**Background**

A rental firm hires out small robot arms and animated figures for shows and schools. Their joints are driven by digital servos, which turn a shaft to a commanded angle. Hirers force the joints, stall them and leave them out in the drizzle. The firm wants a high-torque servo that fits its present frames and that its own workshop can open and repair.

**Goals**

- 3.48 N m at stall, 1.15 N m lasting, and 312 degrees a second unloaded, all at 7.4 V.
- 180 degrees of commanded travel, with at most 1 degree of free play at the horn.
- Carry 4.8 kg on a rod 24 mm from the axis.
- Survive being held at stall until someone notices.
- Works cost near 70 euros, with tooling spread over two years' output.

**Constraints**

- 3,000 a year.
- At most 90 g with its horn.
- Frame pocket: an opening of 40.5 x 20.5 mm in thin sheet, with 36 mm free below it and 15 mm free past the lead end. Four screws in rubber bushes, 4.5 mm at the neck, on 48.2 x 10 mm. The output axis lies 9.75 mm from the middle of that pattern, toward the lead.
- The firm's other horns fit a standard 25-tooth, 5.9 mm spline with an M3 centre screw. The spline ends 15.2 mm above the frame, and these horns reach down to 11 mm above it.
- The supplied horn takes M3 rod bolts at 20 and 24 mm.
- Supply 6 to 7.4 V; command pulses of 500 to 2500 microseconds; a 300 mm lead with a three-way plug of 2.54 mm pitch.
- IP54, in air of 0 to 35 C.

The maker is a small precision firm with moulding, grinding, milling, sheet-metal work, gear cutting, turning, printing and heat treatment. Suppliers offer castings, sintered and metal-injection-moulded parts, rubber, electronics, motors and surface finishes.

---

**What the pocket leaves for a motor and its gears**

The pocket fixes the case at 40 x 20 mm, with 0.25 mm free on each side. The largest round motor that leaves a sound wall is 17 mm across. Its pocket is 17.2 mm, so the wall is 1.4 mm, or 1.05 mm behind the longest outside grooves. A bought iron-core motor of 17 x 21 mm gives 14 mN m at stall and 18,600 rpm. A coreless motor would start faster, but it costs several times as much and the brief asks for no quicker start. The 70 euros decide for the iron core.

Speed sets the ratio: 18,600 / 357 is 52 rpm, or 312 degrees a second. Torque then needs 3.48 / (0.014 x 357), an efficiency of 0.70, or about 0.91 a stage. That is tight. Teeth, bores, pins and the output's bushes get a grease with molybdenum disulphide to keep friction under 0.11.

Three stages would need about 7.1 to 1 each. With a 10-tooth pinion of module 0.4, such a wheel is over 28 mm across, in a 20 mm case. Four stages fit: 8:48, 10:50, 10:34 and 12:42. The first two are module 0.3, the last two 0.4. Two hob sizes therefore cut all eight gears. Sintered or metal-injection-moulded gears would need a tool for each, which 6,000 servos pay back poorly.

A separate pin for every gear would lengthen the train. I stack the first and third gears on one 2 mm pin, 11 mm from the output, and put the second on a 1.5 mm pin 9 mm further on. That pin has to stand almost over the motor shaft, so it sits in a tower above the motor pinion, inside a hollow drum on the second wheel.

**What stall does to small steel parts**

At stall the last mesh carries 3.48 N m / 8.56 mm = 407 N along the pitch line. Over 3.8 mm of face at module 0.4 that is 268 MPa, and a form factor near 2.3 makes it about 600 MPa in the tooth root. Soft stainless steel would bend. The wheels, the three compound pinions and the output gear are 420 stainless, turned, hobbed and hardened to 52 HRC. I estimate 2,300 MPa on the last flanks, fit only for a rare peak. Hirers stall the joints often, so this stays open: wider or harder teeth have to be worked out.

Each compound gear is a wheel pressed on a pinion. The pinion's end is turned down to stub teeth that enter a broached hole. The teeth carry the torque, so the press can be light, 0.01 to 0.015 mm, and it does not close the running bore. But an h5 stub in an H7 socket can lose 0.017 mm, all of the press that holds the wheel on, so the sockets need a closer fit. The motor pinion has no room for this. It is tempered 42CrMo4, pressed 0.01 mm tight on a 1.2 mm shaft end.

The normal force of 440 N falls on the centre pin 5.5 and 4.3 mm from its bushes. That gives 1,060 N mm, or about 1,350 MPa in a 2 mm pin if I treat it as a point load, and the wheel's own mesh adds about 7 %. Only a hardened pin, which yields near 2,000 MPa, stands that; its fatigue under repeated stalls has to be worked out. Both pins are bought in ground bearing steel. Turned phosphor bronze bushes hold both ends of the centre pin and the top of the rear one.

The output gear runs on two 6 x 10 x 2.5 mm bronze bushes. The lower one sits inside the gear, on a spigot of the case, to save height. A rod bolted on top of the horn at 20 mm pulls 174 N, taken here at the horn's top face. With the tooth force added in the worst direction, the lower bush sees about 540 N and the upper about 490 N. Ball bearings of their size have a static rating of about 220 N. A 6 x 12 x 3 mm ball bearing would be better on top, but the shaft seal's groove already ends 0.35 mm under the top of the case, and that top may rise only 0.3 mm more before the firm's horns touch it. Small ball bearings would be overloaded at stall; at the lasting torque they would carry up to about 180 N. So both are bushes, and the lower one is pressed 0.015 mm tight on the spigot, so that it runs in the hardened gear and not on aluminium. That makes 540 / (10 x 2.5) = 22 MPa below and 490 / (6 x 2.5) = 33 MPa above, about a tenth of what drawn phosphor bronze yields at; wear and friction are to be tested.

**A case that holds its centres**

The upper centre bush presses on its seat with about 400 N at stall. Over 3.23 x 1.7 mm that is 73 MPa, too much for moist glass-filled nylon. Zinc castings would be strong enough, but they would turn about 35 g of case into 87 g and break the 90 g limit. Aluminium castings need three dies. At perhaps 40,000 euros they add nearly 7 euros to each of 6,000 servos, and every bearing seat still has to be milled. So gear cover, middle body and bottom cover are milled from 6061-T6 and anodised.

The middle body has a 2.6 mm deck, with the motor below and the gears above. Rims 1.4 and 1.1 mm high locate the covers with 0.02 mm of play a side. Four M2 x 32 screws run from the bottom cover through the body and hold 3.85 mm of thread in the gear cover. The ears belong to the gear cover, 2.4 mm thick. Rubber rings seal both joints, the shaft and the screw heads.

The horn is milled 6061-T6 with a broached socket. Two M2 screws clamp it, one each side of the spline.

**Angle, current and wires**

A potentiometer would wear where a figure repeats one gesture all day. I use a 3 x 2 mm magnet on the output, 0.9 mm over a sensor chip. A turned aluminium carrier keeps it away from the steel gear. A moulded PA6-GF30 holder sets the height of the sensor board. Because the sensor reads the output itself, gear play does not enter the reading.

The control board lies beside the motor. Its bridge has 12 A transistors against 3.9 A at stall. After 2 s of stall the controller is to cut back to 1.3 A, which is 1.3 / 3.9 x 3.48 = 1.16 N m. The winding, 1.9 ohm cold but about 2.4 ohm hot, then makes 1.3² x 2.4 ohm = 4.1 W, and the bare case would run about 50 K over the air. At 35 C that makes 85 C and burns a hand, so a vented plastic guard on the frame must keep hands off the case. Only 0.3 mm is free between the case and the firm's horns, so it must go round the horn's whole swing, with a slot for the rod; its room in the frame and its effect on cooling have to be worked out. At 80 C on the board the drive switches off.

Four thin sensor wires pass a notch in the control board and plug in underneath. Two wires go to the motor. The flat lead leaves through a moulded rubber grommet, whose 8 mm collar behind the wall takes the pull. A die-cut foam pad and a film insulator complete the inside.

**Building it and opening it again**

The motor goes in before the gears, because the second wheel covers its screws. Then come the pins, the first gear, the lower output bush, which overhangs the first wheel, the second gear, the output gear and the third. The third wheel overlaps the output gear, and the upper bush overhangs the third wheel, so that bush comes with the gear cover, pressed in behind the shaft seal. The cover closes the top. Sensor, control board and lead go in from below. With the spline held at its centre, the zero is stored through pads under the control board, and the bottom cover closes the case. In the workshop, four screws open both ends; a new motor also means lifting out the third and second gears and unsoldering two wires. A new first gear means drawing the lower bush off its spigot; a new shaft seal is folded in through the shaft hole.

**Check against the brief**

- Stall torque: 0.014 x 357 x 0.7 = 3.5 N m before the friction of the output's bushes, with almost no margin. At a friction of 0.08 the bushes take 0.08 x (540 x 5 + 490 x 3) = 330 N mm, which leaves about 3.2 N m: missed. The stronger motor must give (3.48 + 0.33) / (357 x 0.7) = 15.2 mN m; to be tested.
- Lasting 1.15 N m, and 4.8 kg at 24 mm (1.13 N m): missed with the bushes, which take about 0.11 of the 1.16 N m. The stronger motor must make that up with less heat, because the case already gets about 5 K past the 80 C at which the drive switches off, and the guard will warm it further; heat and gear life to be tested at 35 C under the guard.
- Speed: 312 degrees a second by ratio, with no margin for the drag of gears and grease, so it falls short. A motor with more speed and, for the bushes' friction, more stall torque must replace this one, in the same 17 x 21 mm. It will draw over 15.2 / 14 x 3.9 = 4.2 A, so the controller's limit of 4.3 A must go up, but stay under the plug's 5 A peak. The drag is to be tested, at 0 C too.
- Travel: the gears allow the 180 degrees, but the firmware sets them; to be tested. There is no hard stop and no brake, so without power only friction holds the load. While the supply is on, the bridge shorts the motor whenever the drive is off, so that the load sinks slowly; how slowly is to be tested. With the supply cut the bridge opens and the load can drop; a circuit that shorts the motor without a supply has to be worked out.
- Free play: about 0.75 degrees estimated with ball bearings. The bushes' 0.025 mm of play adds up to 0.025 / 8.56 rad, or 0.17 degrees, which leaves only 0.08, or 0.012 mm at the bushes, for their tolerances and wear together. An H7 bore of 10 mm may take 0.015 mm alone, so the bushes must be matched to their mates; wear is to be tested.
- Held stall: ball bearings would be loaded to over twice their static rating; the bushes carry at most 33 MPa, which they stand. What the bushes take passes through the gears first, so teeth and pins carry 0.33 / 3.48, or about 9 %, more than worked out above. It also depends on the firmware, which is still to be written; to be tested.
- Mass: with the bushes, which weigh 1 g more than ball bearings, it would be about 91 g with horn. Three savings take off 2.7 g. The gear cover's raised top stands 3 mm inside the case's edge, not 1.3 mm, with a 0.7 mm roof round it (0.94 g); the output gear has a dish 1.2 mm deep (0.95 g); the magnet carrier is aluminium, not brass (0.78 g). That makes 91 - 2.7 = 88.3 g: not yet shown, with only 1.7 g left for what is only estimated, as long as the stronger motor keeps to this one's 20 g. The guard belongs to the frame and is not counted here. To be tested.
- Frame: 32.3 of 36 mm deep, 4.5 mm ear holes on 48.2 x 10 mm, axis 9.75 mm from their middle; met. The grommet stands 5 mm proud, so the servo goes in lead end first on a tilt. With the bottom edge chamfered, that takes 40.3 mm of the 40.5 mm pocket, and 0.14 mm more per millimetre of sheet, so 1 mm sheet leaves only about 0.05 mm; to be tried on a frame.
- Horn space: the case ends 10.7 mm and the spline 15.2 mm above the frame; met. The spline has the 25 teeth, 5.9 mm and M3 thread of the firm's horns; their fit is to be tried. The rod holes are at 20 and 24 mm; met.
- Lead and plug: 300 mm from case to plug tip, three ways at 2.54 mm: met; how warm they get at the stronger motor's current is to be tested. Supply and command pulses: to be tested with the finished control board and its firmware.
- IP54: to be tested.
- Cost: not costed; every piece and its tooling must be, before release. Two hob sizes and a case without dies serve it; the stronger motor works against it, the more so if it has to be coreless.

The model that follows still lacks five things: the guard, the circuit that shorts the motor with the supply cut, the stronger motor with its current limit, closer fits for sockets and output bushes, and a last mesh and centre pin proven under repeated stalls. I will release it only with all five.

design.py (build123d, millimetres) builds the pieces and their assembly, and ends with product, the parts list, where each made piece names the folder of its shop programs. Its other words: bodies: what moves as one, the first standing still; joins: how the copies of a body hold; joints: a tree, each at 0 in the pose drawn; couples: gears, screws, belts and cables; cables: drawn only; order: each copy with the way it comes from, and how far; show: about six seconds of the product at work; stands: false if it is held, hung or bolted down; mounted: what a wall, door or bench holds; yearly: how many are made in a year; spec: the ratings, loads, sizes and flows of such a product; drives: what moves each axis; tools: tool points with their payload; tolerances: datums, sizes and fits that matter, by piece. Part 1 of 2:

FILE: design.py
"""Standard-size digital servo, 35 kg cm: milled aluminium case, four steel spur stages, magnetic angle sensor.

In the case, X runs from the lead end to the motor end and Z up the output shaft."""
from collections import namedtuple
from math import acos, asin, cos, degrees, hypot, pi, radians, sin, sqrt, tan

from build123d import *


# Case
CASE_L, CASE_W, CASE_R = 40, 20, 1.5
BOTTOM_H, BODY_H, COVER_H = 5.7, 22.3, 12
EDGE = 0.5
LEAD_IN, SMALL_LEAD_IN = 0.3, 0.2  # the small one where a thin wall or a short land leaves no more
OUTPUT_X = -9.75
SCREW_X, SCREW_Y = 17.7, 7.7
SCREW_D, SCREW_HOLE, SCREW_HEAD_D, SCREW_HEAD_H = 2, 2.2, 3.8, 1.3
SCREW_L = 32

# Case joints: a rim of the body in a recess of each cover, with a thin ring round its foot
RIM_INSET, RIM_R, RIM_H = 0.85, 1.2, 1.4
LOWER_RIM_H, RIM_PLAY, RIM_END_PLAY = 1.1, 0.02, 0.05
SEAL_CORD, SEAL_GAP, SEAL_ROOM_H, SEAL_LEAD_IN = 0.5, 0.4, 0.65, 0.12
TRAY_WALL, TRAY_R, POST_MARGIN = 1.6, 1.25, 2.9  # wall, inside corners and screw posts of deck and bottom cover

# Gears: module, teeth, profile shift, outside diameter, face width
Teeth = namedtuple("Teeth", "module count shift d width")
PRESSURE_ANGLE, BACKLASH = 20, 0.01  # off each gear: 0.02 of flank play in a mesh
MOTOR_PINION = Teeth(0.3, 8, 0.55, 3.24, 1.8)
WHEEL_1 = Teeth(0.3, 48, -0.55, 14.7, 1)
PINION_1 = Teeth(0.3, 10, 0.7, 3.9, 2.25)
WHEEL_2 = Teeth(0.3, 50, -0.7, 15.2, 1.4)
PINION_2 = Teeth(0.4, 10, 0.5, 5.15, 3.1)
WHEEL_3 = Teeth(0.4, 34, 0.03, 14.4, 2.1)
PINION_3 = Teeth(0.4, 12, 0.5, 6, 4.4)
OUTPUT_WHEEL = Teeth(0.4, 42, 0.03, 17.6, 3.8)
STAGES = ((MOTOR_PINION, WHEEL_1), (PINION_1, WHEEL_2), (PINION_2, WHEEL_3), (PINION_3, OUTPUT_WHEEL))
CENTRE_X = OUTPUT_X + 11
REAR_X = CENTRE_X + 9
MOTOR_X = CENTRE_X + 8.4
TOOTH_EDGE = 0.15

# Heights of the gear train, from the joint of body and gear cover
DECK_Z = 0.6
WHEEL_1_Z, WHEEL_2_Z, WHEEL_3_Z, OUTPUT_Z = 0.9, 2.4, 8.6, 3
MOTOR_PINION_Z = 0.2
CEILING_Z = 11.3

# Compound gears: each pinion's end is turned down to stub teeth and pressed into a broached hole of its wheel
# The stub teeth carry the torque, so the press is light: it must not close the pinion's running bore
# The press alone keeps the wheel on: the stub is ground to h5, and its socket broached to H7
Stub = namedtuple("Stub", "d length press lead_in")
STUB_1 = Stub(3.3, 0.95, 0.01, 0.1)
STUB_2 = Stub(4.3, 1.5, 0.015, LEAD_IN)
STUB_3 = Stub(5.3, 2, 0.015, LEAD_IN)
STUB_ROOT_PLAY = 0.1
BORE_RELIEF_D, BORE_RELIEF_L = 2.05, 1.2  # the first pinion's thin wall stands clear of the pin where the wheel grips it
NOSE_D, NOSE_L = 3, 0.25  # thrust face
DRUM_D, DRUM_H, DRUM_EDGE = 10.4, 5.4, 0.4
DRUM_BORE, DRUM_WEB = 8.4, STUB_2.length
DISH_D, DISH_DEPTH = 11, 0.5
CENTRE_PIN_D, CENTRE_PIN_L, REAR_PIN_D, REAR_PIN_L = 2, 14.5, 1.5, 9.8
CENTRE_PIN_PLAY, REAR_PIN_PLAY, SEAT_PLAY = 0.03, 0.05, 0.02  # a bush's bore closes by 0.015 as it is pressed in
SECOND_GEAR_PLAY, FIRST_GEAR_BAND = 0.03, 0.02  # play in these two bores opens the second mesh
BUSH_D, BUSH_L, BUSH_FLANGE_D, BUSH_PRESS = 3.2, 1.7, 4.4, 0.03
CENTRE_FLANGE_H, REAR_FLANGE_H, FLANGE_SEAT_D = 0.6, 0.3, 4.6
BUSH_SEAT = BUSH_L + 0.1
FLANGE_SEAT_Z = WHEEL_1_Z - CENTRE_FLANGE_H

# Output gear and its bearings: bronze bushes, the lower pressed on the body's spigot, the upper into the gear cover
BEARING_BORE, BEARING_D, BEARING_W = 6, 10, 2.5
BEARING_PRESS, BEARING_PLAY, END_PLAY = 0.015, 0.03, 0.1  # pressing the bushes takes about 0.005 off their play
JOURNAL_D, SEAT_D = BEARING_BORE, BEARING_D  # of the gear, which turns on the bushes
SPIGOT_D, COVER_SEAT_D = BEARING_BORE, BEARING_D  # of the case, which holds them
HUB_D, HUB_H, NECK_D, NECK_BLEND_R = 12.6, 1.5, 6.8, 0.5
OUTPUT_DISH_D, OUTPUT_DISH_DEPTH = 13.2, 1.2  # saves 0.95 g, and leaves a web of 1.25
LOWER_BEARING_Z, RELIEF_D, RELIEF_H = 3.1, 8.6, 0.25
SPLINE_TEETH, SPLINE_D, SPLINE_L, SPLINE_TOP_Z, SPLINE_EDGE = 25, 5.9, 4.8, 19.5, 0.4  # standard 25T servo spline
SPLINE_ROOT_D, SPLINE_GAP_ANGLE, SPLINE_RUN_OUT = 5.3, 90, 0.6  # its straight V flanks
SPLINE_DEPTH = (SPLINE_D - SPLINE_ROOT_D) / 2
HORN_THREAD_D, HORN_THREAD_L, HORN_DRILL_D, HORN_DRILL_L = 3, 5, 2.5, 7  # M3 x 0.5
SHAFT_SEAL_BORE, SHAFT_SEAL_CORD = 5.8, 0.7
SHAFT_SEAL_SEAT_D, SHAFT_SEAL_SEAT_H = 7.1, 0.85  # the bearing closes the groove

# Gear cover
PLATFORM_INSET, PLATFORM_H, PLATFORM_FRONT_R, PLATFORM_REAR_R = 3, 2.3, 1.5, 2.8
SLOPE_X, SLOPE_ANGLE, SLOPE_BLEND_R = 3.5, 4, 30
RING_D, RING_H, SHAFT_HOLE = 12.5, 0.7, 6.3
EAR_Z, EAR_T, EAR_SPAN, EAR_W, EAR_R, EAR_ROOT_R = 4.3, 2.4, 54.6, 18.2, 0.6, 3.5
EAR_HOLE, EAR_HOLE_X, EAR_HOLE_Y, EAR_SLOT = 4.5, 24.1, 5, 2.7  # standard servo mounting, 48.2 x 10
EAR_EDGE, EAR_EDGE_X = 0.3, 22
GEAR_ROOM_R = 9.1
COVER_THREAD_L, COVER_DRILL_D, COVER_DRILL_L = 4.7, 1.6, 6  # M2 x 0.4

# Middle body
GROOVES, GROOVE_PITCH, GROOVE_SHORTEST, GROOVE_STEP = 5, 3.3, 6.8, 2
GROOVE_W, GROOVE_DEPTH, GROOVE_CUTTER_D = 1, 0.35, 12  # flat floor
DECK_T = 2.6
BOSS_D, BOSS_BORE = 6.9, 4.6  # carries the lower bearing
TOWER_D, TOWER_RELIEF_R, TOWER_PIN_Z = 6.2, 7.5, 2.8  # carries the rear pin over the motor pinion
PINION_ROOM_D, PINION_ROOM_Z = 3.8, 2.3
BAY_WALL, BAY_FRONT_R, BAY_REAR_R, BAY_REAR_X, LEDGE_W = 1.7, 6.7, 3.3, -2.2, 0.8  # electronics bay
WIRE_WAY_W, MOTOR_PLAY, PILOT_PLAY, PILOT_ROOM = 7, 0.1, 0.01, 0.2
HEAD_SEAT_D, HEAD_SEAT_H = 3.4, 0.4  # of the motor screws
UNDER_DECK_Z = DECK_Z - DECK_T

# Bottom cover
CORNER_POCKET_R, CORNER_POCKET_H, BOTTOM_EDGE = 2, 1.3, 0.6
FLOOR_T = 1.2
SCREW_SEAL_CORD, SCREW_SEAL_SEAT_D, SCREW_SEAL_SEAT_H = 0.5, 3.2, 0.4

# Motor
MOTOR_D, MOTOR_L, MOTOR_SHAFT_D = 17, 21, 1.5
MOTOR_END_D, MOTOR_PINION_PRESS, MOTOR_PINION_LEAD_IN = 1.2, 0.01, 0.05  # the pinion is pressed up to the shaft's shoulder
MOTOR_PINION_BAND = 0.003  # of its bore, each way: the press alone carries the torque
MOTOR_PILOT_D, MOTOR_PILOT_H, MOTOR_TAIL_D, MOTOR_TAIL_H, SHAFT_TAIL_L = 6, 1, 6, 1.5, 2
MOTOR_TAG_Y, MOTOR_TAG_W, MOTOR_TAG_T, MOTOR_TAG_H = 6, 1.8, 0.3, 2.6
ARMATURE_Z, ARMATURE_D, ARMATURE_L, COMMUTATOR_D, COMMUTATOR_L = 3, 11.5, 13, 3.5, 3.2
MOTOR_SCREW_Y = 5
SHORT_SCREW_L, MOTOR_THREAD_L = 4, 2.4
SMALL_D, SMALL_HOLE, SMALL_DRILL_D, SMALL_HEAD_D, SMALL_HEAD_H = 1.6, 1.8, 1.25, 3.2, 1.3  # ISO 7045 M1.6

# Angle sensor
MAGNET_D, MAGNET_H, GLUE_GAP = 3, 2, 0.1
CARRIER_D, CARRIER_STEM_D, CARRIER_STEM_L, CARRIER_PRESS = 4.2, 3, 2.5, 0.03
CHIP_H, AIR_GAP = 1.75, 0.9
HOLDER_H, HOLDER_WALL, HOLDER_W, HOLDER_BORE, HOLDER_POST_D = 4.4, 1.2, 8.4, 5, 4.2
HOLDER_PILOT_D, HOLDER_PILOT_H, HOLDER_PLAY, DRAFT = 7, 0.8, 0.15, 1
SENSOR_SCREW_Y, SENSOR_SCREW_L = 5.7, 8
SENSOR_FRONT, SENSOR_REAR, SENSOR_W, SENSOR_R, BOARD_T = 4.6, 7, 15.8, 3.2, 1
SENSOR_Z = UNDER_DECK_Z - HOLDER_H - BOARD_T
MAGNET_Z = SENSOR_Z + BOARD_T + CHIP_H + AIR_GAP
CARRIER_L = LOWER_BEARING_Z + BEARING_W + RELIEF_H - MAGNET_Z

# Control board, pad and insulator
LEDGE_Z, BOARD_PLAY, BOARD_REAR_X = -15, 0.2, 2.8
BOARD_SCREW_X, BOARD_SCREW_Y, BOARD_THREAD_L, BOARD_DRILL_L = 0.4, 5.9, 3.6, 4.8
PAD_W, PAD_T, PAD_R = 8, 8, 1.5  # squeezed by a quarter on the controller
INSULATOR_L, INSULATOR_W, INSULATOR_T, INSULATOR_R = 29, 16, 0.25, 2
LEAD_HOLES = [(-12.9, y) for y in (-2.2, 0, 2.2)]  # signal, supply, ground
MOTOR_HOLES = [(-4.7, y) for y in (-5.9, 5.9)]
SENSOR_WIRE_PITCH = 1.5
SENSOR_HOLES = [(-4.4, k * SENSOR_WIRE_PITCH) for k in (-1.5, -0.5, 0.5, 1.5)]  # ground, data, clock, 5 V
POWER_HOLE, SIGNAL_HOLE = 0.9, 0.5

# The sensor's wires pass a notch of the control board and plug into its underside: JST SH, 4 ways
WIRE_NOTCH_X, WIRE_NOTCH_W, WIRE_NOTCH_R, WIRE_NOTCH_PLAY = -0.4, 5, 0.8, 0.8
SOCKET_X, SH_PITCH, SH_WAYS = -3.2, 1, 4
SH_SOCKET_W, SH_SOCKET_T, SH_SOCKET_H, SH_MATED_H = 6, 2.9, 4.25, 6.3
SH_PLUG_W, SH_PLUG_T, SH_NOSE_T, SH_NOSE_L, SH_KEY_W, SH_KEY_H = 5, 2.8, 1.7, 2.95, 0.6, 0.3
SH_GRIP = 0.04  # of the friction lock

# Grommet, lead and plug
LEAD_Z, CORE_D, CORE_PITCH, CORE_WEB = 3.6, 1.35, 1.38, 0.3
MOTOR_WIRE_D, SENSOR_WIRE_D = 1, 0.6
GROMMET_L, GROMMET_W, GROMMET_H, GROMMET_R, GROMMET_TAPER = 5, 5.9, 3.5, 0.6, 2
GROMMET_FLANGE_L, GROMMET_FLANGE_W, GROMMET_FLANGE_H = 1.4, 6.5, 4
GROMMET_NECK_W, GROMMET_NECK_H, GROMMET_SQUEEZE = 5.5, 3, 0.15
GROMMET_COLLAR_L, GROMMET_COLLAR_W, GROMMET_COLLAR_PLAY = 1.5, 8, 0.05
PLUG_L, PLUG_W, PLUG_T, PLUG_PITCH, PLUG_GRIP_L, PLUG_STEP = 15, 7.9, 2.7, 2.54, 5.5, 0.15  # JR servo plug
PLUG_WINDOW_X, PLUG_WINDOW_L, PLUG_TONGUE_L, PLUG_TONGUE_W = 6, 5, 3.2, 1.1
CONTACT_X, CONTACT_L, CONTACT_W, CONTACT_BORE = 2, 11, 1.6, 0.7  # for 0.64 mm square pins

# Horn: sold with the servo and fitted by its user
HORN_Z, HORN_H, HORN_HUB_D, HORN_ARM_W, HORN_ARM_T, HORN_L, HORN_BLEND_R = 16.4, 6, 15, 7.6, 3.8, 27.2, 6
HORN_EDGE, HORN_RECESS_D, HORN_RECESS_H, HORN_CENTRE_HOLE = 0.3, 8, 1, 3.2
LINK_RADII, LINK_BOSS_D, LINK_BOSS_H, LINK_BOSS_BLEND_R = (20, 24), 5.4, 1.4, 1.7
SLIT_W, SLIT_END_X, SLIT_END_D = 0.8, 9.2, 2.5
CLAMP_X, CLAMP_Z, CLAMP_SEAT_Y, CLAMP_NOTCH_W, CLAMP_NOTCH_H, CLAMP_SCREW_L = 4.8, 2.2, 3.4, 4.1, 4.3, 8
CLAMP_NOTCH_R = 0.65
CLAMP_HEAD_D, CLAMP_HEAD_H, CLAMP_KEY = 3.8, 2, 1.5  # ISO 4762 M2
SPLINE_PLAY, SOCKET_BORE, SOCKET_D, CHIP_ROOM = 0.01, 5.4, 5.96, 1
SOCKET_DEPTH = SPLINE_TOP_Z - HORN_Z - SPLINE_EDGE + (SPLINE_D - SOCKET_BORE) / 2  # the ends of its grooves stop on the spline's chamfer
HORN_ANGLE = 12

SCREWS = [(sx * SCREW_X, sy * SCREW_Y) for sx in (-1, 1) for sy in (-1, 1)]
MOTOR_SCREWS = [(MOTOR_X, side * MOTOR_SCREW_Y) for side in (-1, 1)]
SENSOR_SCREWS = [(OUTPUT_X, side * SENSOR_SCREW_Y) for side in (-1, 1)]
BOARD_SCREWS = [(BOARD_SCREW_X, side * BOARD_SCREW_Y) for side in (-1, 1)]
EAR_HOLES = [(sx * EAR_HOLE_X, sy * EAR_HOLE_Y) for sx in (-1, 1) for sy in (-1, 1)]
UP = (Align.CENTER, Align.CENTER, Align.MIN)
DOWN = (Align.CENTER, Align.CENTER, Align.MAX)


# Outlines that several pieces share

def case_outline(inset=0.0, radius=CASE_R):
    with BuildSketch() as outline:
        RectangleRounded(CASE_L - 2 * inset, CASE_W - 2 * inset, radius)
    return outline.sketch


def rim_outline(grow=0.0):
    return case_outline(RIM_INSET - grow, RIM_R + grow)


def corner_pockets(margin):
    """Four corners that reach a margin inward of the case screws."""
    reach = 2 * (CASE_L / 2 - SCREW_X + margin)
    with BuildSketch() as pockets:
        with GridLocations(2 * (SCREW_X - margin) + reach, 2 * (SCREW_Y - margin) + reach, 2, 2):
            RectangleRounded(reach, reach, CORNER_POCKET_R)
    return pockets.sketch


def tray_outline():
    """The room inside the walls and between the screw posts."""
    with BuildSketch() as tray:
        Rectangle(CASE_L - 2 * TRAY_WALL, CASE_W - 2 * TRAY_WALL)
        add(corner_pockets(POST_MARGIN), mode=Mode.SUBTRACT)
        on_wall = [v for v in tray.vertices() if min(CASE_L / 2 - abs(v.X), CASE_W / 2 - abs(v.Y)) < TRAY_WALL + 0.01]
        fillet(on_wall, TRAY_R)
    return tray.sketch


def root_diameter(teeth):
    return teeth.module * (teeth.count - 2.5 + 2 * teeth.shift)


def half_tooth(teeth, radius):
    """Half the angle that an involute tooth spans at a radius, in degrees."""
    angle, pitch_r = radians(PRESSURE_ANGLE), teeth.module * teeth.count / 2
    thickness = teeth.module * (pi / 2 + 2 * teeth.shift * tan(angle)) - BACKLASH
    here = acos(min(pitch_r * cos(angle) / radius, 1))
    return degrees(thickness / (2 * pitch_r) + (tan(angle) - angle) - (tan(here) - here))


def polar(radius, angle):
    return radius * cos(radians(angle)), radius * sin(radians(angle))


def tooth_gaps(teeth, z=0.0):
    """The gaps between involute teeth; the first tooth is on +X."""
    root, tip, pitch = root_diameter(teeth) / 2, teeth.d / 2, 360 / teeth.count
    foot = max(root, teeth.module * teeth.count / 2 * cos(radians(PRESSURE_ANGLE)))
    flank = [(r, pitch / 2 - half_tooth(teeth, r)) for r in (foot, (foot + tip) / 2, tip + 0.01)]
    foot_angle, tip_angle = flank[0][1], flank[-1][1]
    with BuildSketch() as gap:
        with BuildLine():
            for side in (-1, 1):
                ThreePointArc(*[polar(r, side * half) for r, half in flank])
                if foot > root:
                    Line(polar(root, side * foot_angle), polar(foot, side * foot_angle))
            CenterArc((0, 0), root, -foot_angle, 2 * foot_angle)
            CenterArc((0, 0), tip + 0.01, -tip_angle, 2 * tip_angle)
        make_face()
    with BuildSketch(Plane.XY.offset(z)) as gaps:
        with PolarLocations(0, teeth.count, pitch / 2):
            add(gap.sketch)
    return gaps.sketch


def socket_bore(teeth):
    return round(root_diameter(teeth) + 2 * STUB_ROOT_PLAY, 1)


def stub_socket(teeth, stub):
    """Corners of the broached hole that takes a pinion's stub teeth."""
    inside, outside = socket_bore(teeth), stub.d - stub.press
    flank = [(d / 2, half_tooth(teeth, d / 2)) for d in (inside, (inside + outside) / 2, outside)]
    tooth = [(r, -half) for r, half in flank] + [(outside / 2, 0)] + [(r, half) for r, half in reversed(flank)]
    return [polar(r, k * 360 / teeth.count + half) for k in range(teeth.count) for r, half in tooth]


def half_gap(radius, play=0.0):
    """Half the angle that a V gap of the spline spans at a radius, in degrees, less a play on the flank."""
    flank = SPLINE_GAP_ANGLE / 2
    return flank - degrees(asin((SPLINE_ROOT_D / 2 * sin(radians(flank)) + play) / radius))


def spline_socket():
    """Corners of the broached hole that takes the spline: a V rib for each gap."""
    flank = [(d / 2, half_gap(d / 2, SPLINE_PLAY)) for d in (SOCKET_D, SOCKET_BORE)]
    rib = [(r, -half) for r, half in flank] + flank[::-1]
    return [polar(r, (k + 0.5) * 360 / SPLINE_TEETH + half) for k in range(SPLINE_TEETH) for r, half in rib]


def half_section(points):
    """The half section of a turned piece, from (radius, height) corners."""
    with BuildSketch(Plane.XZ) as section:
        with BuildLine():
            Polyline(*points, close=True)
        make_face()
    return section.sketch


def lead_in(d, into, size=LEAD_IN):
    """The countersink of a bore whose mouth is at z = 0 and which runs UP or DOWN from there."""
    mouth, tip = d / 2 + size, d / 4
    with BuildPart() as cone:
        Cone(*((mouth, tip) if into == UP else (tip, mouth)), mouth - tip, align=into)
    return cone.part


def rim_corners(teeth, z):
    """The toothed rim of a half section, from below, with both edges broken."""
    r, top = teeth.d / 2, z + teeth.width
    return [(r - TOOTH_EDGE, z), (r, z + TOOTH_EDGE), (r, top - TOOTH_EDGE), (r - TOOTH_EDGE, top)]


# Case

def platform_outline():
    with BuildSketch() as platform:
        Rectangle(CASE_L - 2 * PLATFORM_INSET, CASE_W - 2 * PLATFORM_INSET)
        fillet(platform.vertices().group_by(Axis.X)[0], PLATFORM_FRONT_R)
        fillet(platform.vertices().group_by(Axis.X)[-1], PLATFORM_REAR_R)
    return platform.sketch


def ear_outline():
    """The case with both ears, seen along the shaft."""
    with BuildSketch() as ears:
        add(case_outline())
        Rectangle(EAR_SPAN, EAR_W)
        fillet([v for v in ears.vertices() if abs(abs(v.Y) - EAR_W / 2) < 0.01 and abs(v.X) < CASE_L / 2], EAR_ROOT_R)
        with Locations(*EAR_HOLES):
            Circle(EAR_HOLE / 2, mode=Mode.SUBTRACT)
        with GridLocations(EAR_SPAN, 2 * EAR_HOLE_Y, 2, 2):
            Rectangle(EAR_SPAN - 2 * EAR_HOLE_X, EAR_SLOT, mode=Mode.SUBTRACT)
        fillet([v for v in ears.vertices() if abs(v.X) > EAR_HOLE_X + 1], EAR_R)
    return ears.sketch


def gear_room_outline():
    with BuildSketch() as room:
        SlotCenterToCenter(-2 * OUTPUT_X, 2 * GEAR_ROOM_R)
    return room.sketch


def platform_top(x):
    return COVER_H + PLATFORM_H - max(x - SLOPE_X, 0) * tan(radians(SLOPE_ANGLE))


def make_platform():
    """The raised top of the gear cover, which falls toward the motor end."""
    top = COVER_H + PLATFORM_H
    with BuildPart() as platform:
        with BuildSketch(Plane.XY.offset(COVER_H)):
            add(platform_outline())
        extrude(amount=PLATFORM_H + RING_H)
        with BuildSketch(Plane.XZ) as side:
            Polygon((-CASE_L / 2, 0), (CASE_L / 2, 0), (CASE_L / 2, platform_top(CASE_L / 2)), (SLOPE_X, top), (-CASE_L / 2, top), align=None)
            fillet(side.vertices().sort_by(Axis.X)[2], SLOPE_BLEND_R)
        extrude(amount=CASE_W / 2, both=True, mode=Mode.INTERSECT)
        rim = [e for e in platform.edges() if min(v.Z for v in e.vertices()) > COVER_H + 0.01]
        chamfer([e for e in rim if abs(e.center().Y) > 1 or abs(e.center().X) > CASE_L / 4], EDGE)
    return platform.part


def make_ears():
    with BuildPart() as ears:
        with BuildSketch(Plane.XY.offset(EAR_Z)):
            add(ear_outline())
        extrude(amount=EAR_T)
        chamfer(ears.edges().group_by(Axis.Z)[-1], EAR_EDGE)
        with BuildSketch(Plane.XY.offset(EAR_Z)):  # the chamfer stops short of the wall
            add(ear_outline())
            Rectangle(2 * EAR_EDGE_X, CASE_W + 1, mode=Mode.INTERSECT)
            with Locations(*EAR_HOLES):
                Circle(EAR_HOLE / 2 + 2 * EAR_EDGE, mode=Mode.SUBTRACT)
        extrude(amount=EAR_T)
    return ears.part


def make_gear_cover():
    with BuildPart() as cover:
        extrude(case_outline(), COVER_H)
        chamfer(cover.edges().group_by(Axis.Z)[-1], EDGE)
        add(make_ears())
        add(make_platform())
        with Locations((OUTPUT_X, 0, COVER_H + PLATFORM_H)):
            Cylinder(RING_D / 2, RING_H, align=UP)
        chamfer(cover.edges().group_by(Axis.Z)[-1], EDGE)
        # Recess for the body's rim and the case seal, and the room for the gears
        extrude(rim_outline(SEAL_GAP), SEAL_ROOM_H, mode=Mode.SUBTRACT)
        chamfer(cover.faces().sort_by(Axis.Z)[0].inner_wires()[0].edges(), SEAL_LEAD_IN)
        extrude(rim_outline(RIM_PLAY), RIM_H + RIM_END_PLAY, mode=Mode.SUBTRACT)
        extrude(gear_room_outline(), CEILING_Z, mode=Mode.SUBTRACT)
        # Seats of the upper bearing and the shaft seal
        with Locations((OUTPUT_X, 0, CEILING_Z)):
            add(lead_in(COVER_SEAT_D, UP), mode=Mode.SUBTRACT)
            Cylinder(COVER_SEAT_D / 2, BEARING_W, align=UP, mode=Mode.SUBTRACT)
            Cylinder(SHAFT_SEAL_SEAT_D / 2, BEARING_W + SHAFT_SEAL_SEAT_H, align=UP, mode=Mode.SUBTRACT)
            Cylinder(SHAFT_HOLE / 2, COVER_H, align=UP, mode=Mode.SUBTRACT)
        with Locations((OUTPUT_X, 0, CEILING_Z + BEARING_W)):
            add(lead_in(SHAFT_SEAL_SEAT_D, UP, SEAL_LEAD_IN), mode=Mode.SUBTRACT)
        with Locations((CENTRE_X, 0, CEILING_Z), (REAR_X, 0, CEILING_Z)):
            Cylinder(BUSH_D / 2, BUSH_SEAT, align=UP, mode=Mode.SUBTRACT)
            add(lead_in(BUSH_D, UP), mode=Mode.SUBTRACT)
        with Locations(*[(x, y, RIM_H + RIM_END_PLAY) for x, y in SCREWS]):
            Cylinder(SCREW_D / 2, COVER_THREAD_L, align=UP, mode=Mode.SUBTRACT)
            Cylinder(COVER_DRILL_D / 2, COVER_DRILL_L, align=UP, mode=Mode.SUBTRACT)
    return cover.part


def groove_ends(level):
    """Where the cutter's centre stops on the two long sides, for the groove round the lead end; level 0 is the lowest."""
    run_out = sqrt(GROOVE_DEPTH * (GROOVE_CUTTER_D - GROOVE_DEPTH))
    y = CASE_W / 2 - GROOVE_DEPTH + GROOVE_CUTTER_D / 2
    lengths = (GROOVE_SHORTEST + GROOVE_STEP * level, GROOVE_SHORTEST + GROOVE_STEP * (GROOVES - 1 - level))
    return [(length - CASE_L / 2 - run_out, side * y) for length, side in zip(lengths, (-1, 1))]


def groove_z(level):
    return -BODY_H / 2 + (level - (GROOVES - 1) / 2) * GROOVE_PITCH


def groove_outline(level):
    near, far = groove_ends(level)
    with BuildSketch() as groove:
        for x, y in (near, far):
            with Locations((x, y / 2)):
                Rectangle(CASE_L / 2, abs(y), align=(Align.MAX, Align.CENTER))
        with Locations(near, far):
            Circle(GROOVE_CUTTER_D / 2)
        add(case_outline(GROOVE_DEPTH, CASE_R - GROOVE_DEPTH), mode=Mode.SUBTRACT)
    return groove.sketch


def bay_outline(front_x, rear_x, half_w, front_r, rear_r=0.0):
    with BuildSketch() as bay:
        with Locations(((front_x + rear_x) / 2, 0)):
            Rectangle(rear_x - front_x, 2 * half_w)
        fillet(bay.vertices().group_by(Axis.X)[0], front_r)
        if rear_r:
            fillet(bay.vertices().group_by(Axis.X)[-1], rear_r)
    return bay.sketch


def board_room_outline():
    """The mouth of the body: control board and motor."""
    with BuildSketch() as room:
        add(bay_outline(BAY_WALL - CASE_L / 2, MOTOR_X, CASE_W / 2 - BAY_WALL, BAY_FRONT_R))
        with Locations((MOTOR_X, 0)):
            Circle(MOTOR_D / 2 + MOTOR_PLAY)
    return room.sketch


def deep_room_outline():
    """Above the ledge: sensor bay and motor pocket, and the way between them."""
    with BuildSketch() as room:
        add(bay_outline(BAY_WALL + LEDGE_W - CASE_L / 2, BAY_REAR_X, CASE_W / 2 - BAY_WALL, BAY_FRONT_R, BAY_REAR_R))
        Rectangle(MOTOR_X, WIRE_WAY_W)
        with Locations((MOTOR_X, 0)):
            Circle(MOTOR_D / 2 + MOTOR_PLAY)
    return room.sketch


def tower_outline():
    """The rear pin's tower, cut back so that the first wheel drops past it."""
    with BuildSketch() as tower:
        with Locations((REAR_X, 0)):
            Circle(TOWER_D / 2)
        with Locations((CENTRE_X, 0)):
            Circle(TOWER_RELIEF_R, mode=Mode.SUBTRACT)
    return tower.sketch


TOWER_TOP_Z = WHEEL_2_Z + DRUM_H - DRUM_WEB - NOSE_L - 0.05
BOSS_TOP_Z = LOWER_BEARING_Z + BEARING_W - 0.1
MOUTH_Z = -BODY_H - LOWER_RIM_H
NOTCH_TOP_Z = LEAD_Z + GROMMET_NECK_H / 2 - BOTTOM_H - BODY_H


def make_middle_body():
    with BuildPart() as body:
        extrude(case_outline(), -BODY_H)
        for level in range(GROOVES):
            with BuildSketch(Plane.XY.offset(groove_z(level))):
                with PolarLocations(0, 2):
                    add(groove_outline(level))
            extrude(amount=GROOVE_W / 2, both=True, mode=Mode.SUBTRACT)
        with BuildSketch(Plane.XY.offset(MOUTH_Z)):
            add(rim_outline())
        extrude(amount=RIM_H - MOUTH_Z)
        chamfer(body.edges().group_by(Axis.Z)[0] + body.edges().group_by(Axis.Z)[-1], SMALL_LEAD_IN)
        # Gear deck, with the bearing boss and the tower
        with BuildSketch(Plane.XY.offset(DECK_Z)):
            add(tray_outline())
        extrude(amount=RIM_H, mode=Mode.SUBTRACT)
        with BuildSketch(Plane.XY.offset(DECK_Z)):
            add(tower_outline())
        extrude(amount=TOWER_TOP_Z - DECK_Z)
        with Locations((OUTPUT_X, 0, DECK_Z)):
            Cylinder(BOSS_D / 2, LOWER_BEARING_Z - DECK_Z, align=UP)
            Cylinder(SPIGOT_D / 2, BOSS_TOP_Z - DECK_Z, align=UP)
        chamfer(body.edges().filter_by_position(Axis.Z, BOSS_TOP_Z - 0.01, BOSS_TOP_Z + 0.01), LEAD_IN)
        with Locations((CENTRE_X, 0, FLANGE_SEAT_Z)):
            Cylinder(FLANGE_SEAT_D / 2, CENTRE_FLANGE_H, align=UP, mode=Mode.SUBTRACT)
            Cylinder(BUSH_D / 2, BUSH_SEAT, align=DOWN, mode=Mode.SUBTRACT)
            add(lead_in(BUSH_D, DOWN), mode=Mode.SUBTRACT)
        with Locations((REAR_X, 0, TOWER_TOP_Z)):
            Cylinder((REAR_PIN_D + SEAT_PLAY) / 2, TOWER_TOP_Z - TOWER_PIN_Z, align=DOWN, mode=Mode.SUBTRACT)
            add(lead_in(REAR_PIN_D + SEAT_PLAY, DOWN), mode=Mode.SUBTRACT)
        # Rooms under the deck
        with BuildSketch(Plane.XY.offset(MOUTH_Z)):
            add(board_room_outline())
        extrude(amount=LEDGE_Z - MOUTH_Z, mode=Mode.SUBTRACT)
        with BuildSketch(Plane.XY.offset(LEDGE_Z)):
            add(deep_room_outline())
        extrude(amount=UNDER_DECK_Z - LEDGE_Z, mode=Mode.SUBTRACT)
        with Locations((MOTOR_X, 0, UNDER_DECK_Z)):
            Cylinder((MOTOR_PILOT_D + PILOT_PLAY) / 2, MOTOR_PILOT_H + PILOT_ROOM, align=UP, mode=Mode.SUBTRACT)
            add(lead_in(MOTOR_PILOT_D + PILOT_PLAY, UP), mode=Mode.SUBTRACT)
            Cylinder(PINION_ROOM_D / 2, PINION_ROOM_Z - UNDER_DECK_Z, align=UP, mode=Mode.SUBTRACT)
        with Locations((OUTPUT_X, 0, UNDER_DECK_Z)):
            Cylinder((HOLDER_PILOT_D + HOLDER_PLAY) / 2, HOLDER_PILOT_H + PILOT_ROOM, align=UP, mode=Mode.SUBTRACT)
            Cylinder(BOSS_BORE / 2, BODY_H, align=UP, mode=Mode.SUBTRACT)
        with Locations((-CASE_L / 2, 0, NOTCH_TOP_Z)):
            Box(4 * BAY_WALL, GROMMET_NECK_W, LOWER_RIM_H, align=DOWN, mode=Mode.SUBTRACT)
        # Screw holes
        with Locations(*SCREWS):
            Hole(SCREW_HOLE / 2)
        with Locations(*[(x, y, DECK_Z) for x, y in MOTOR_SCREWS]):
            CounterBoreHole(SMALL_HOLE / 2, HEAD_SEAT_D / 2, HEAD_SEAT_H, DECK_T)
        with Locations(*SENSOR_SCREWS):
            Hole(SMALL_D / 2)
        with Locations(*[(x, y, LEDGE_Z) for x, y in BOARD_SCREWS]):
            Cylinder(SMALL_D / 2, BOARD_THREAD_L, align=UP, mode=Mode.SUBTRACT)
            Cylinder(SMALL_DRILL_D / 2, BOARD_DRILL_L, align=UP, mode=Mode.SUBTRACT)
    return body.part


def bottom_face_outline():
    with BuildSketch() as face:
        add(case_outline())
        add(corner_pockets(CORNER_POCKET_R), mode=Mode.SUBTRACT)
    return face.sketch


def make_bottom_cover():
    with BuildPart() as cover:
        extrude(bottom_face_outline(), CORNER_POCKET_H, dir=(0, 0, 1))
        chamfer(cover.edges().group_by(Axis.Z)[0], BOTTOM_EDGE)
        with BuildSketch(Plane.XY.offset(CORNER_POCKET_H)):
            add(case_outline())
        extrude(amount=BOTTOM_H - CORNER_POCKET_H)
        # Recess for the body's rim and the case seal, and the tray
        for outline, depth in ((rim_outline(SEAL_GAP), SEAL_ROOM_H), (rim_outline(RIM_PLAY), LOWER_RIM_H + RIM_END_PLAY), (tray_outline(), BOTTOM_H - FLOOR_T)):
            with BuildSketch(Plane.XY.offset(BOTTOM_H)):
                add(outline)
            extrude(amount=-depth, mode=Mode.SUBTRACT)
        chamfer(cover.faces().sort_by(Axis.Z)[-1].inner_wires()[0].edges(), SEAL_LEAD_IN)
        with Locations((-CASE_L / 2, 0, LEAD_Z - GROMMET_NECK_H / 2)):
            Box(4 * TRAY_WALL, GROMMET_NECK_W, BOTTOM_H, align=UP, mode=Mode.SUBTRACT)
        with Locations(*[Plane((x, y, CORNER_POCKET_H), z_dir=(0, 0, -1)) for x, y in SCREWS]):
            CounterBoreHole(SCREW_HOLE / 2, SCREW_SEAL_SEAT_D / 2, SCREW_SEAL_SEAT_H)
    return cover.part


# Gear train

def pinion_section(teeth, bore, stub, nose_l=0.0):
    """Teeth from z = 0 up, then the stub and the thrust nose."""
    r, shoulder, end = teeth.d / 2, teeth.width, teeth.width + stub.length
    corners = [(bore / 2, 0), (r - TOOTH_EDGE, 0), (r, TOOTH_EDGE), (r, shoulder), (stub.d / 2, shoulder), (stub.d / 2, end - TOOTH_EDGE), (stub.d / 2 - TOOTH_EDGE, end)]
    nose = [(NOSE_D / 2, end), (NOSE_D / 2, end + nose_l)] if nose_l else []
    return corners + nose + [(bore / 2, end + nose_l)]


CENTRE_BORE, REAR_BORE, MOTOR_PINION_BORE = CENTRE_PIN_D + CENTRE_PIN_PLAY, REAR_PIN_D + REAR_PIN_PLAY, MOTOR_END_D - MOTOR_PINION_PRESS
SECOND_GEAR_BORE = REAR_PIN_D + SECOND_GEAR_PLAY
PINION_1_SECTION = pinion_section(PINION_1, CENTRE_BORE, STUB_1)
PINION_2_SECTION = pinion_section(PINION_2, SECOND_GEAR_BORE, STUB_2, NOSE_L)
PINION_3_SECTION = pinion_section(PINION_3, CENTRE_BORE, STUB_3)
MOTOR_PINION_SECTION = [(MOTOR_PINION_BORE / 2, 0), *rim_corners(MOTOR_PINION, 0), (MOTOR_PINION_BORE / 2, MOTOR_PINION.width)]


def make_pinion(teeth, section, bore_lead_in, mouth_z):
    """The bore has its lead-in at the end that goes first onto the pin."""
    with BuildPart() as pinion:
        revolve(half_section(section), Axis.Z)
        extrude(tooth_gaps(teeth), section[-1][1], dir=(0, 0, 1), mode=Mode.SUBTRACT)
        with Locations((0, 0, mouth_z)):
            add(lead_in(2 * section[0][0], DOWN if mouth_z else UP, bore_lead_in), mode=Mode.SUBTRACT)
    return pinion.part


def make_motor_pinion():
    return make_pinion(MOTOR_PINION, MOTOR_PINION_SECTION, MOTOR_PINION_LEAD_IN, 0)


def make_first_pinion():
    end = PINION_1_SECTION[-1][1]
    with BuildPart() as pinion:
        add(make_pinion(PINION_1, PINION_1_SECTION, STUB_1.lead_in, end))
        with Locations((0, 0, end)):
            Hole(BORE_RELIEF_D / 2, BORE_RELIEF_L)
    return pinion.part


def make_second_pinion():
    return make_pinion(PINION_2, PINION_2_SECTION, STUB_2.lead_in, PINION_2_SECTION[-1][1])


def make_third_pinion():
    return make_pinion(PINION_3, PINION_3_SECTION, STUB_3.lead_in, 0)


WHEEL_1_SECTION = [(0, 0), *rim_corners(WHEEL_1, 0), (0, WHEEL_1.width)]
WHEEL_2_SECTION = [(0, DRUM_H - DRUM_WEB), (DRUM_BORE / 2, DRUM_H - DRUM_WEB), (DRUM_BORE / 2, 0), *rim_corners(WHEEL_2, 0),
                   (DRUM_D / 2, WHEEL_2.width), (DRUM_D / 2, DRUM_H - DRUM_EDGE), (DRUM_D / 2 - DRUM_EDGE, DRUM_H), (0, DRUM_H)]
WHEEL_3_SECTION = [(0, 0), *rim_corners(WHEEL_3, 0), (DISH_D / 2, WHEEL_3.width), (DISH_D / 2, WHEEL_3.width - DISH_DEPTH), (0, WHEEL_3.width - DISH_DEPTH)]


def make_wheel(teeth, section, pinion, stub, mouth_z):
    """The socket has its lead-in on the side from which the pinion is pressed in."""
    with BuildPart() as wheel:
        revolve(half_section(section), Axis.Z)
        extrude(tooth_gaps(teeth), teeth.width, dir=(0, 0, 1), mode=Mode.SUBTRACT)
        with BuildSketch():
            Polygon(*stub_socket(pinion, stub), align=None)
        extrude(amount=section[-1][1], mode=Mode.SUBTRACT)
        with Locations((0, 0, mouth_z)):
            add(lead_in(socket_bore(pinion), DOWN if mouth_z else UP, stub.lead_in), mode=Mode.SUBTRACT)
    return wheel.part


def make_first_wheel():
    return make_wheel(WHEEL_1, WHEEL_1_SECTION, PINION_1, STUB_1, WHEEL_1.width)


def make_second_wheel():
    return make_wheel(WHEEL_2, WHEEL_2_SECTION, PINION_2, STUB_2, DRUM_H)


def make_third_wheel():
    return make_wheel(WHEEL_3, WHEEL_3_SECTION, PINION_3, STUB_3, 0)


OUTPUT_L = SPLINE_TOP_Z - OUTPUT_Z
SEAT_DEPTH = LOWER_BEARING_Z + BEARING_W - OUTPUT_Z
JOURNAL_Z = CEILING_Z - END_PLAY - OUTPUT_Z
SPLINE_Z = OUTPUT_L - SPLINE_L
STEM_HOLE_L = CARRIER_STEM_L + 1
NECK_FOOT = (NECK_D / 2, HUB_H + OUTPUT_WHEEL.width - OUTPUT_DISH_DEPTH)
OUTPUT_SECTION = [(0, SEAT_DEPTH + RELIEF_H), (RELIEF_D / 2, SEAT_DEPTH + RELIEF_H), (RELIEF_D / 2, SEAT_DEPTH), (SEAT_D / 2, SEAT_DEPTH),
                  (SEAT_D / 2, LEAD_IN), (SEAT_D / 2 + LEAD_IN, 0), (HUB_D / 2 - LEAD_IN, 0), (HUB_D / 2, LEAD_IN), (HUB_D / 2, HUB_H),
                  *rim_corners(OUTPUT_WHEEL, HUB_H), (OUTPUT_DISH_D / 2, HUB_H + OUTPUT_WHEEL.width), (OUTPUT_DISH_D / 2, NECK_FOOT[1]),
                  NECK_FOOT, (NECK_D / 2, JOURNAL_Z),
                  (JOURNAL_D / 2, JOURNAL_Z), (JOURNAL_D / 2, SPLINE_Z - SMALL_LEAD_IN), (SPLINE_D / 2, SPLINE_Z),
                  (SPLINE_D / 2, OUTPUT_L - SPLINE_EDGE), (SPLINE_D / 2 - SPLINE_EDGE, OUTPUT_L), (0, OUTPUT_L)]


def make_spline_gap():
    """Its root lies on the Z axis and it opens toward +X; it runs out above the seal's land."""
    reach = SPLINE_DEPTH + TOOTH_EDGE
    half_w = reach * tan(radians(SPLINE_GAP_ANGLE / 2))
    with BuildPart() as gap:
        with BuildSketch(Plane.XY.offset(SPLINE_Z + SPLINE_RUN_OUT)) as vee:
            Polygon((0, 0), (reach, -half_w), (reach, half_w), align=None)
        extrude(amount=SPLINE_L)
        extrude(vee.sketch, hypot(SPLINE_DEPTH, SPLINE_RUN_OUT), dir=(SPLINE_DEPTH, 0, -SPLINE_RUN_OUT))
    return gap.part


def make_output_gear():
    with BuildPart() as gear:
        revolve(half_section(OUTPUT_SECTION), Axis.Z)
        fillet(gear.edges().filter_by_position(Axis.Z, NECK_FOOT[1] - 0.01, NECK_FOOT[1] + 0.01).sort_by(SortBy.LENGTH)[0], NECK_BLEND_R)
        extrude(tooth_gaps(OUTPUT_WHEEL, HUB_H), OUTPUT_WHEEL.width, dir=(0, 0, 1), mode=Mode.SUBTRACT)
        with PolarLocations(SPLINE_ROOT_D / 2, SPLINE_TEETH, 180 / SPLINE_TEETH):
            add(make_spline_gap(), mode=Mode.SUBTRACT)
        with Locations((0, 0, OUTPUT_L)):
            CounterSinkHole(HORN_THREAD_D / 2, HORN_THREAD_D / 2 + LEAD_IN, HORN_THREAD_L, 90)
            Hole(HORN_DRILL_D / 2, HORN_DRILL_L)
        Hole(CARRIER_STEM_D / 2, SEAT_DEPTH + RELIEF_H + STEM_HOLE_L)
    return gear.part


def bush_section(bore_d, flange_h):
    """Flange from z = 0, then the shank; the pin enters at the flange."""
    bore, r, end = bore_d / 2, (BUSH_D + BUSH_PRESS) / 2, flange_h + BUSH_L
    return [(bore + LEAD_IN, 0), (BUSH_FLANGE_D / 2, 0), (BUSH_FLANGE_D / 2, flange_h), (r, flange_h), (r, end - SMALL_LEAD_IN), (r - SMALL_LEAD_IN, end),
            (bore, end), (bore, LEAD_IN)]


def make_bush(bore_d, flange_h):
    with BuildPart() as bush:
        revolve(half_section(bush_section(bore_d, flange_h)), Axis.Z)
    return bush.part


def make_centre_bush():
    return make_bush(CENTRE_BORE, CENTRE_FLANGE_H)


def make_rear_bush():
    return make_bush(REAR_BORE, REAR_FLANGE_H)


def make_output_bush(bore, d):
    with BuildPart() as bush:
        Cylinder(d / 2, BEARING_W, align=UP)
        Hole(bore / 2)
        chamfer(bush.edges().filter_by(GeomType.CIRCLE), 0.1)
    return bush.part


def make_lower_bush():
    return make_output_bush(SPIGOT_D - BEARING_PRESS, SEAT_D - BEARING_PLAY)


def make_upper_bush():
    return make_output_bush(JOURNAL_D + BEARING_PLAY, COVER_SEAT_D + BEARING_PRESS)


# Angle sensor and electronics

CARRIER_SECTION = [(0, MAGNET_H), ((MAGNET_D + GLUE_GAP) / 2, MAGNET_H), ((MAGNET_D + GLUE_GAP) / 2, 0), (CARRIER_D / 2 - TOOTH_EDGE, 0), (CARRIER_D / 2, TOOTH_EDGE),
                   (CARRIER_D / 2, CARRIER_L), ((CARRIER_STEM_D + CARRIER_PRESS) / 2, CARRIER_L),
                   ((CARRIER_STEM_D + CARRIER_PRESS) / 2, CARRIER_L + CARRIER_STEM_L - LEAD_IN),
                   (CARRIER_STEM_D / 2 - LEAD_IN, CARRIER_L + CARRIER_STEM_L), (0, CARRIER_L + CARRIER_STEM_L)]


def make_magnet_carrier():
    with BuildPart() as carrier:
        revolve(half_section(CARRIER_SECTION), Axis.Z)
    return carrier.part


def holder_outline():
    with BuildSketch() as plate:
        SlotCenterToCenter(2 * SENSOR_SCREW_Y, HOLDER_POST_D + 0.4, rotation=90)
        Circle(HOLDER_W / 2)
    return plate.sketch


def make_sensor_holder():
    """Its plate lies against the deck at z = 0, the pilot enters the deck, and the posts carry the board."""
    with BuildPart() as holder:
        extrude(holder_outline(), HOLDER_WALL, dir=(0, 0, -1))
        Cylinder(HOLDER_PILOT_D / 2, HOLDER_PILOT_H, align=UP)
        chamfer(holder.edges().group_by(Axis.Z)[-1], LEAD_IN)
        with BuildSketch(Plane.XY.offset(-HOLDER_WALL)):
            with GridLocations(0, 2 * SENSOR_SCREW_Y, 1, 2):
                Circle(HOLDER_POST_D / 2)
        extrude(amount=HOLDER_WALL - HOLDER_H, taper=DRAFT)
        Hole(HOLDER_BORE / 2)
        with GridLocations(0, 2 * SENSOR_SCREW_Y, 1, 2):
            Hole(SMALL_HOLE / 2)
    return holder.part


def sensor_board_outline():
    with BuildSketch() as outline:
        with Locations((OUTPUT_X + (SENSOR_REAR - SENSOR_FRONT) / 2, 0)):
            RectangleRounded(SENSOR_FRONT + SENSOR_REAR, SENSOR_W, SENSOR_R)
    return outline.sketch


def make_sensor_board():
    with BuildPart() as board:
        extrude(sensor_board_outline(), BOARD_T)
        with Locations(*SENSOR_SCREWS):
            Hole(SMALL_HOLE / 2)
        with Locations(*SENSOR_HOLES):
            Hole(SIGNAL_HOLE / 2)
    return board.part


def control_board_outline():
    with BuildSketch() as outline:
        add(bay_outline(BAY_WALL + BOARD_PLAY - CASE_L / 2, BOARD_REAR_X, CASE_W / 2 - BAY_WALL - BOARD_PLAY, BAY_FRONT_R - BOARD_PLAY))
        with Locations((MOTOR_X, 0)):
            Circle(MOTOR_D / 2 + 2 * BOARD_PLAY, mode=Mode.SUBTRACT)
        with Locations((WIRE_NOTCH_X, 0)):
            RectangleRounded(WIRE_NOTCH_W, WIRE_NOTCH_W, WIRE_NOTCH_R, align=(Align.MIN, Align.CENTER), mode=Mode.SUBTRACT)
    return outline.sketch


def make_control_board():
    with BuildPart() as board:
        extrude(control_board_outline(), BOARD_T, dir=(0, 0, 1))
        with Locations(*BOARD_SCREWS):
            Hole(SMALL_HOLE / 2)
        with Locations(*LEAD_HOLES, *MOTOR_HOLES):
            Hole(POWER_HOLE / 2)
    return board.part


def make_foam_pad():
    with BuildPart() as pad:
        with BuildSketch():
            RectangleRounded(PAD_W, PAD_W, PAD_R)
        extrude(amount=PAD_T)
    return pad.part


def make_insulator():
    with BuildPart() as film:
        with BuildSketch():
            RectangleRounded(INSULATOR_L, INSULATOR_W, INSULATOR_R)
        extrude(amount=INSULATOR_T)
    return film.part

def lead_hole_outline():
    """Tight on the three cores of the flat lead, and on the webs between them."""
    with BuildSketch() as hole:
        with GridLocations(CORE_PITCH, 0, 3, 1):
            Circle((CORE_D - GROMMET_SQUEEZE) / 2)
        Rectangle(2 * CORE_PITCH, CORE_WEB)
    return hole.sketch


def make_grommet():
    """The case's outer face is at x = 0, and the lead runs along X."""
    neck_w = GROMMET_NECK_W + 2 * GROMMET_SQUEEZE
    with BuildPart() as grommet:
        with BuildSketch(Plane.YZ):
            RectangleRounded(GROMMET_W, GROMMET_H, GROMMET_R)
        extrude(amount=-GROMMET_L, taper=GROMMET_TAPER)
        fillet(grommet.faces().sort_by(Axis.X)[0].edges(), GROMMET_R / 2)
        with BuildSketch(Plane.YZ):
            RectangleRounded(GROMMET_FLANGE_W, GROMMET_FLANGE_H, GROMMET_R)
        extrude(amount=-GROMMET_FLANGE_L)
        with BuildSketch(Plane.YZ):
            Rectangle(neck_w, GROMMET_NECK_H + 2 * GROMMET_SQUEEZE)
        extrude(amount=TRAY_WALL + GROMMET_COLLAR_L)
        with BuildSketch(Plane.YZ):  # fills the notch in the cover's skirt, and backs the case seal
            Rectangle(neck_w, BOTTOM_H - LEAD_Z + GROMMET_SQUEEZE, align=(Align.CENTER, Align.MIN))
        extrude(amount=RIM_INSET - SEAL_GAP)
        with BuildSketch(Plane.YZ.offset(TRAY_WALL)):  # the collar takes the pull of the lead; it reaches from the floor to the body's rim
            with Locations((0, FLOOR_T + GROMMET_COLLAR_PLAY - LEAD_Z)):
                Rectangle(GROMMET_COLLAR_W, BOTTOM_H - LOWER_RIM_H - FLOOR_T - 2 * GROMMET_COLLAR_PLAY, align=(Align.CENTER, Align.MIN))
        extrude(amount=GROMMET_COLLAR_L)
        with BuildSketch(Plane.YZ):
            add(lead_hole_outline())
        extrude(amount=GROMMET_L, both=True, mode=Mode.SUBTRACT)
    return grommet.part


# Horn

def horn_outline():
    with BuildSketch() as outline:
        Circle(HORN_HUB_D / 2)
        with Locations((HORN_L / 2, 0)):
            SlotOverall(HORN_L, HORN_ARM_W)
        fillet([v for v in outline.vertices() if 0 < v.X < HORN_HUB_D / 2 and abs(v.Y) > 1], HORN_BLEND_R)
    return outline.sketch


def link_boss_outline():
    with BuildSketch() as bosses:
        with Locations(*[(r, 0) for r in LINK_RADII]):
            Circle(LINK_BOSS_D / 2)
        fillet([v for v in bosses.vertices() if abs(v.Y) > 1], LINK_BOSS_BLEND_R)
    return bosses.sketch


def make_horn():
    with BuildPart() as horn:
        with BuildSketch(Plane.XY.offset(HORN_H)):
            add(horn_outline())
        extrude(amount=-HORN_ARM_T)
        chamfer(horn.edges().group_by(Axis.Z)[-1], HORN_EDGE)
        Cylinder(HORN_HUB_D / 2, HORN_H - HORN_ARM_T, align=UP)
        with BuildSketch(Plane.XY.offset(HORN_H - HORN_ARM_T)):
            add(link_boss_outline())
        extrude(amount=-LINK_BOSS_H)
        with BuildSketch():
            Polygon(*spline_socket(), align=None)
        extrude(amount=SOCKET_DEPTH, mode=Mode.SUBTRACT)
        Cylinder(SOCKET_BORE / 2, SOCKET_DEPTH + CHIP_ROOM, align=UP, mode=Mode.SUBTRACT)
        add(lead_in(SOCKET_D, UP, SMALL_LEAD_IN), mode=Mode.SUBTRACT)
        with Locations((0, 0, HORN_H)):
            CounterBoreHole(HORN_CENTRE_HOLE / 2, HORN_RECESS_D / 2, HORN_RECESS_H)
        with Locations(*[(r, 0) for r in LINK_RADII]):
            Hole(HORN_THREAD_D / 2)
        # The slit, and a clamp screw across it from each side
        with Locations((SLIT_END_X, 0)):
            Hole(SLIT_END_D / 2)
            Box(HORN_L, SLIT_W, HORN_H, align=(Align.MAX, Align.CENTER, Align.MIN), mode=Mode.SUBTRACT)
        for side in (-1, 1):
            seat = Plane((side * CLAMP_X, -side * CLAMP_SEAT_Y, CLAMP_Z), x_dir=(side, 0, 0), z_dir=(0, -side, 0))
            with BuildSketch(seat):
                with Locations((0, CLAMP_NOTCH_H - CLAMP_Z)):
                    RectangleRounded(CLAMP_NOTCH_W, HORN_H, CLAMP_NOTCH_R, align=(Align.CENTER, Align.MAX))
            extrude(amount=HORN_HUB_D / 2, mode=Mode.SUBTRACT)
            with Locations(seat):
                CounterBoreHole(SCREW_D / 2, SCREW_HOLE / 2, CLAMP_SEAT_Y)
    return horn.part


# Bought parts

def make_pan_screw(d, length, head_d, head_h):
    with BuildPart() as screw:
        Cylinder(head_d / 2, head_h, align=UP)
        fillet(screw.edges().group_by(Axis.Z)[-1], 0.6 * head_h)
        Cylinder(d / 2, length, align=DOWN)
        chamfer(screw.edges().group_by(Axis.Z)[0], 0.12 * d)
        with BuildSketch(Plane.XY.offset(head_h)):  # cross recess
            Rectangle(d, d / 4)
            Rectangle(d / 4, d)
        extrude(amount=-0.7 * head_h, mode=Mode.SUBTRACT)
    return screw.part


def make_clamp_screw():
    with BuildPart() as screw:
        Cylinder(CLAMP_HEAD_D / 2, CLAMP_HEAD_H, align=UP)
        Cylinder(SCREW_D / 2, CLAMP_SCREW_L, align=DOWN)
        chamfer(screw.edges().group_by(Axis.Z)[0] + screw.edges().group_by(Axis.Z)[-1], SMALL_LEAD_IN)
        with BuildSketch(Plane.XY.offset(CLAMP_HEAD_H)):
            RegularPolygon(CLAMP_KEY / 2, 6, major_radius=False)
        extrude(amount=-1.1, mode=Mode.SUBTRACT)
    return screw.part


def make_pin(d, length):
    with BuildPart() as pin:
        Cylinder(d / 2, length, align=UP)
        chamfer(pin.edges().filter_by(GeomType.CIRCLE), SMALL_LEAD_IN)
    return pin.part


def make_o_ring(bore, cord):
    with BuildPart() as ring:
        Torus((bore + cord) / 2, cord / 2)
    return ring.part


def make_case_seal():
    """An O-ring as it lies stretched round a rim."""
    path = rim_outline(SEAL_GAP / 2).wire()
    with BuildPart() as ring:
        with BuildSketch(Plane(path @ 0, z_dir=path % 0)):
            Circle(SEAL_CORD / 2)
        sweep(path=path)
    return ring.part


def make_magnet():
    with BuildPart() as magnet:
        Cylinder(MAGNET_D / 2, MAGNET_H, align=UP)
        chamfer(magnet.edges().filter_by(GeomType.CIRCLE), TOOTH_EDGE)
    return magnet.part


def make_motor_can():
    """The mounting face is at z = 0."""
    with BuildPart() as can:
        Cylinder(MOTOR_D / 2, MOTOR_L, align=DOWN)
        fillet(can.edges().group_by(Axis.Z)[-1], 0.6)
        Cylinder(MOTOR_PILOT_D / 2, MOTOR_PILOT_H, align=UP)
        chamfer(can.edges().group_by(Axis.Z)[-1], LEAD_IN)
        with Locations((0, 0, -MOTOR_L)):
            Cylinder(MOTOR_TAIL_D / 2, MOTOR_TAIL_H, align=DOWN)
            fillet(can.edges().group_by(Axis.Z)[0], 0.6)
            with GridLocations(0, 2 * MOTOR_TAG_Y, 1, 2):
                Box(MOTOR_TAG_T, MOTOR_TAG_W, MOTOR_TAG_H, align=DOWN)
        with GridLocations(0, 2 * MOTOR_SCREW_Y, 1, 2):
            Hole(SMALL_D / 2, MOTOR_THREAD_L)
        Hole(MOTOR_SHAFT_D / 2 + 0.03)
        with Locations((0, 0, -ARMATURE_Z + AIR_GAP / 2)):
            Cylinder(ARMATURE_D / 2 + 0.3, ARMATURE_L + COMMUTATOR_L + AIR_GAP, align=DOWN, mode=Mode.SUBTRACT)
    return can.part


def make_motor_shaft():
    """The mounting face is at z = 0."""
    shoulder = MOTOR_PINION_Z - UNDER_DECK_Z
    with BuildPart() as shaft:
        with Locations((0, 0, shoulder)):
            Cylinder(MOTOR_SHAFT_D / 2, shoulder + MOTOR_L + SHAFT_TAIL_L, align=DOWN)
            Cylinder(MOTOR_END_D / 2, MOTOR_PINION.width, align=UP)
        chamfer(shaft.edges().group_by(Axis.Z)[-1], LEAD_IN)
        with BuildSketch(Plane.XY.offset(-ARMATURE_Z)):  # three wound poles
            Circle(ARMATURE_D / 2)
            with PolarLocations(ARMATURE_D / 2, 3):
                Rectangle(ARMATURE_D / 2, MOTOR_SHAFT_D, mode=Mode.SUBTRACT)
        extrude(amount=-ARMATURE_L)
        with Locations((0, 0, -ARMATURE_Z - ARMATURE_L)):
            Cylinder(COMMUTATOR_D / 2, COMMUTATOR_L, align=DOWN)
    return shaft.part
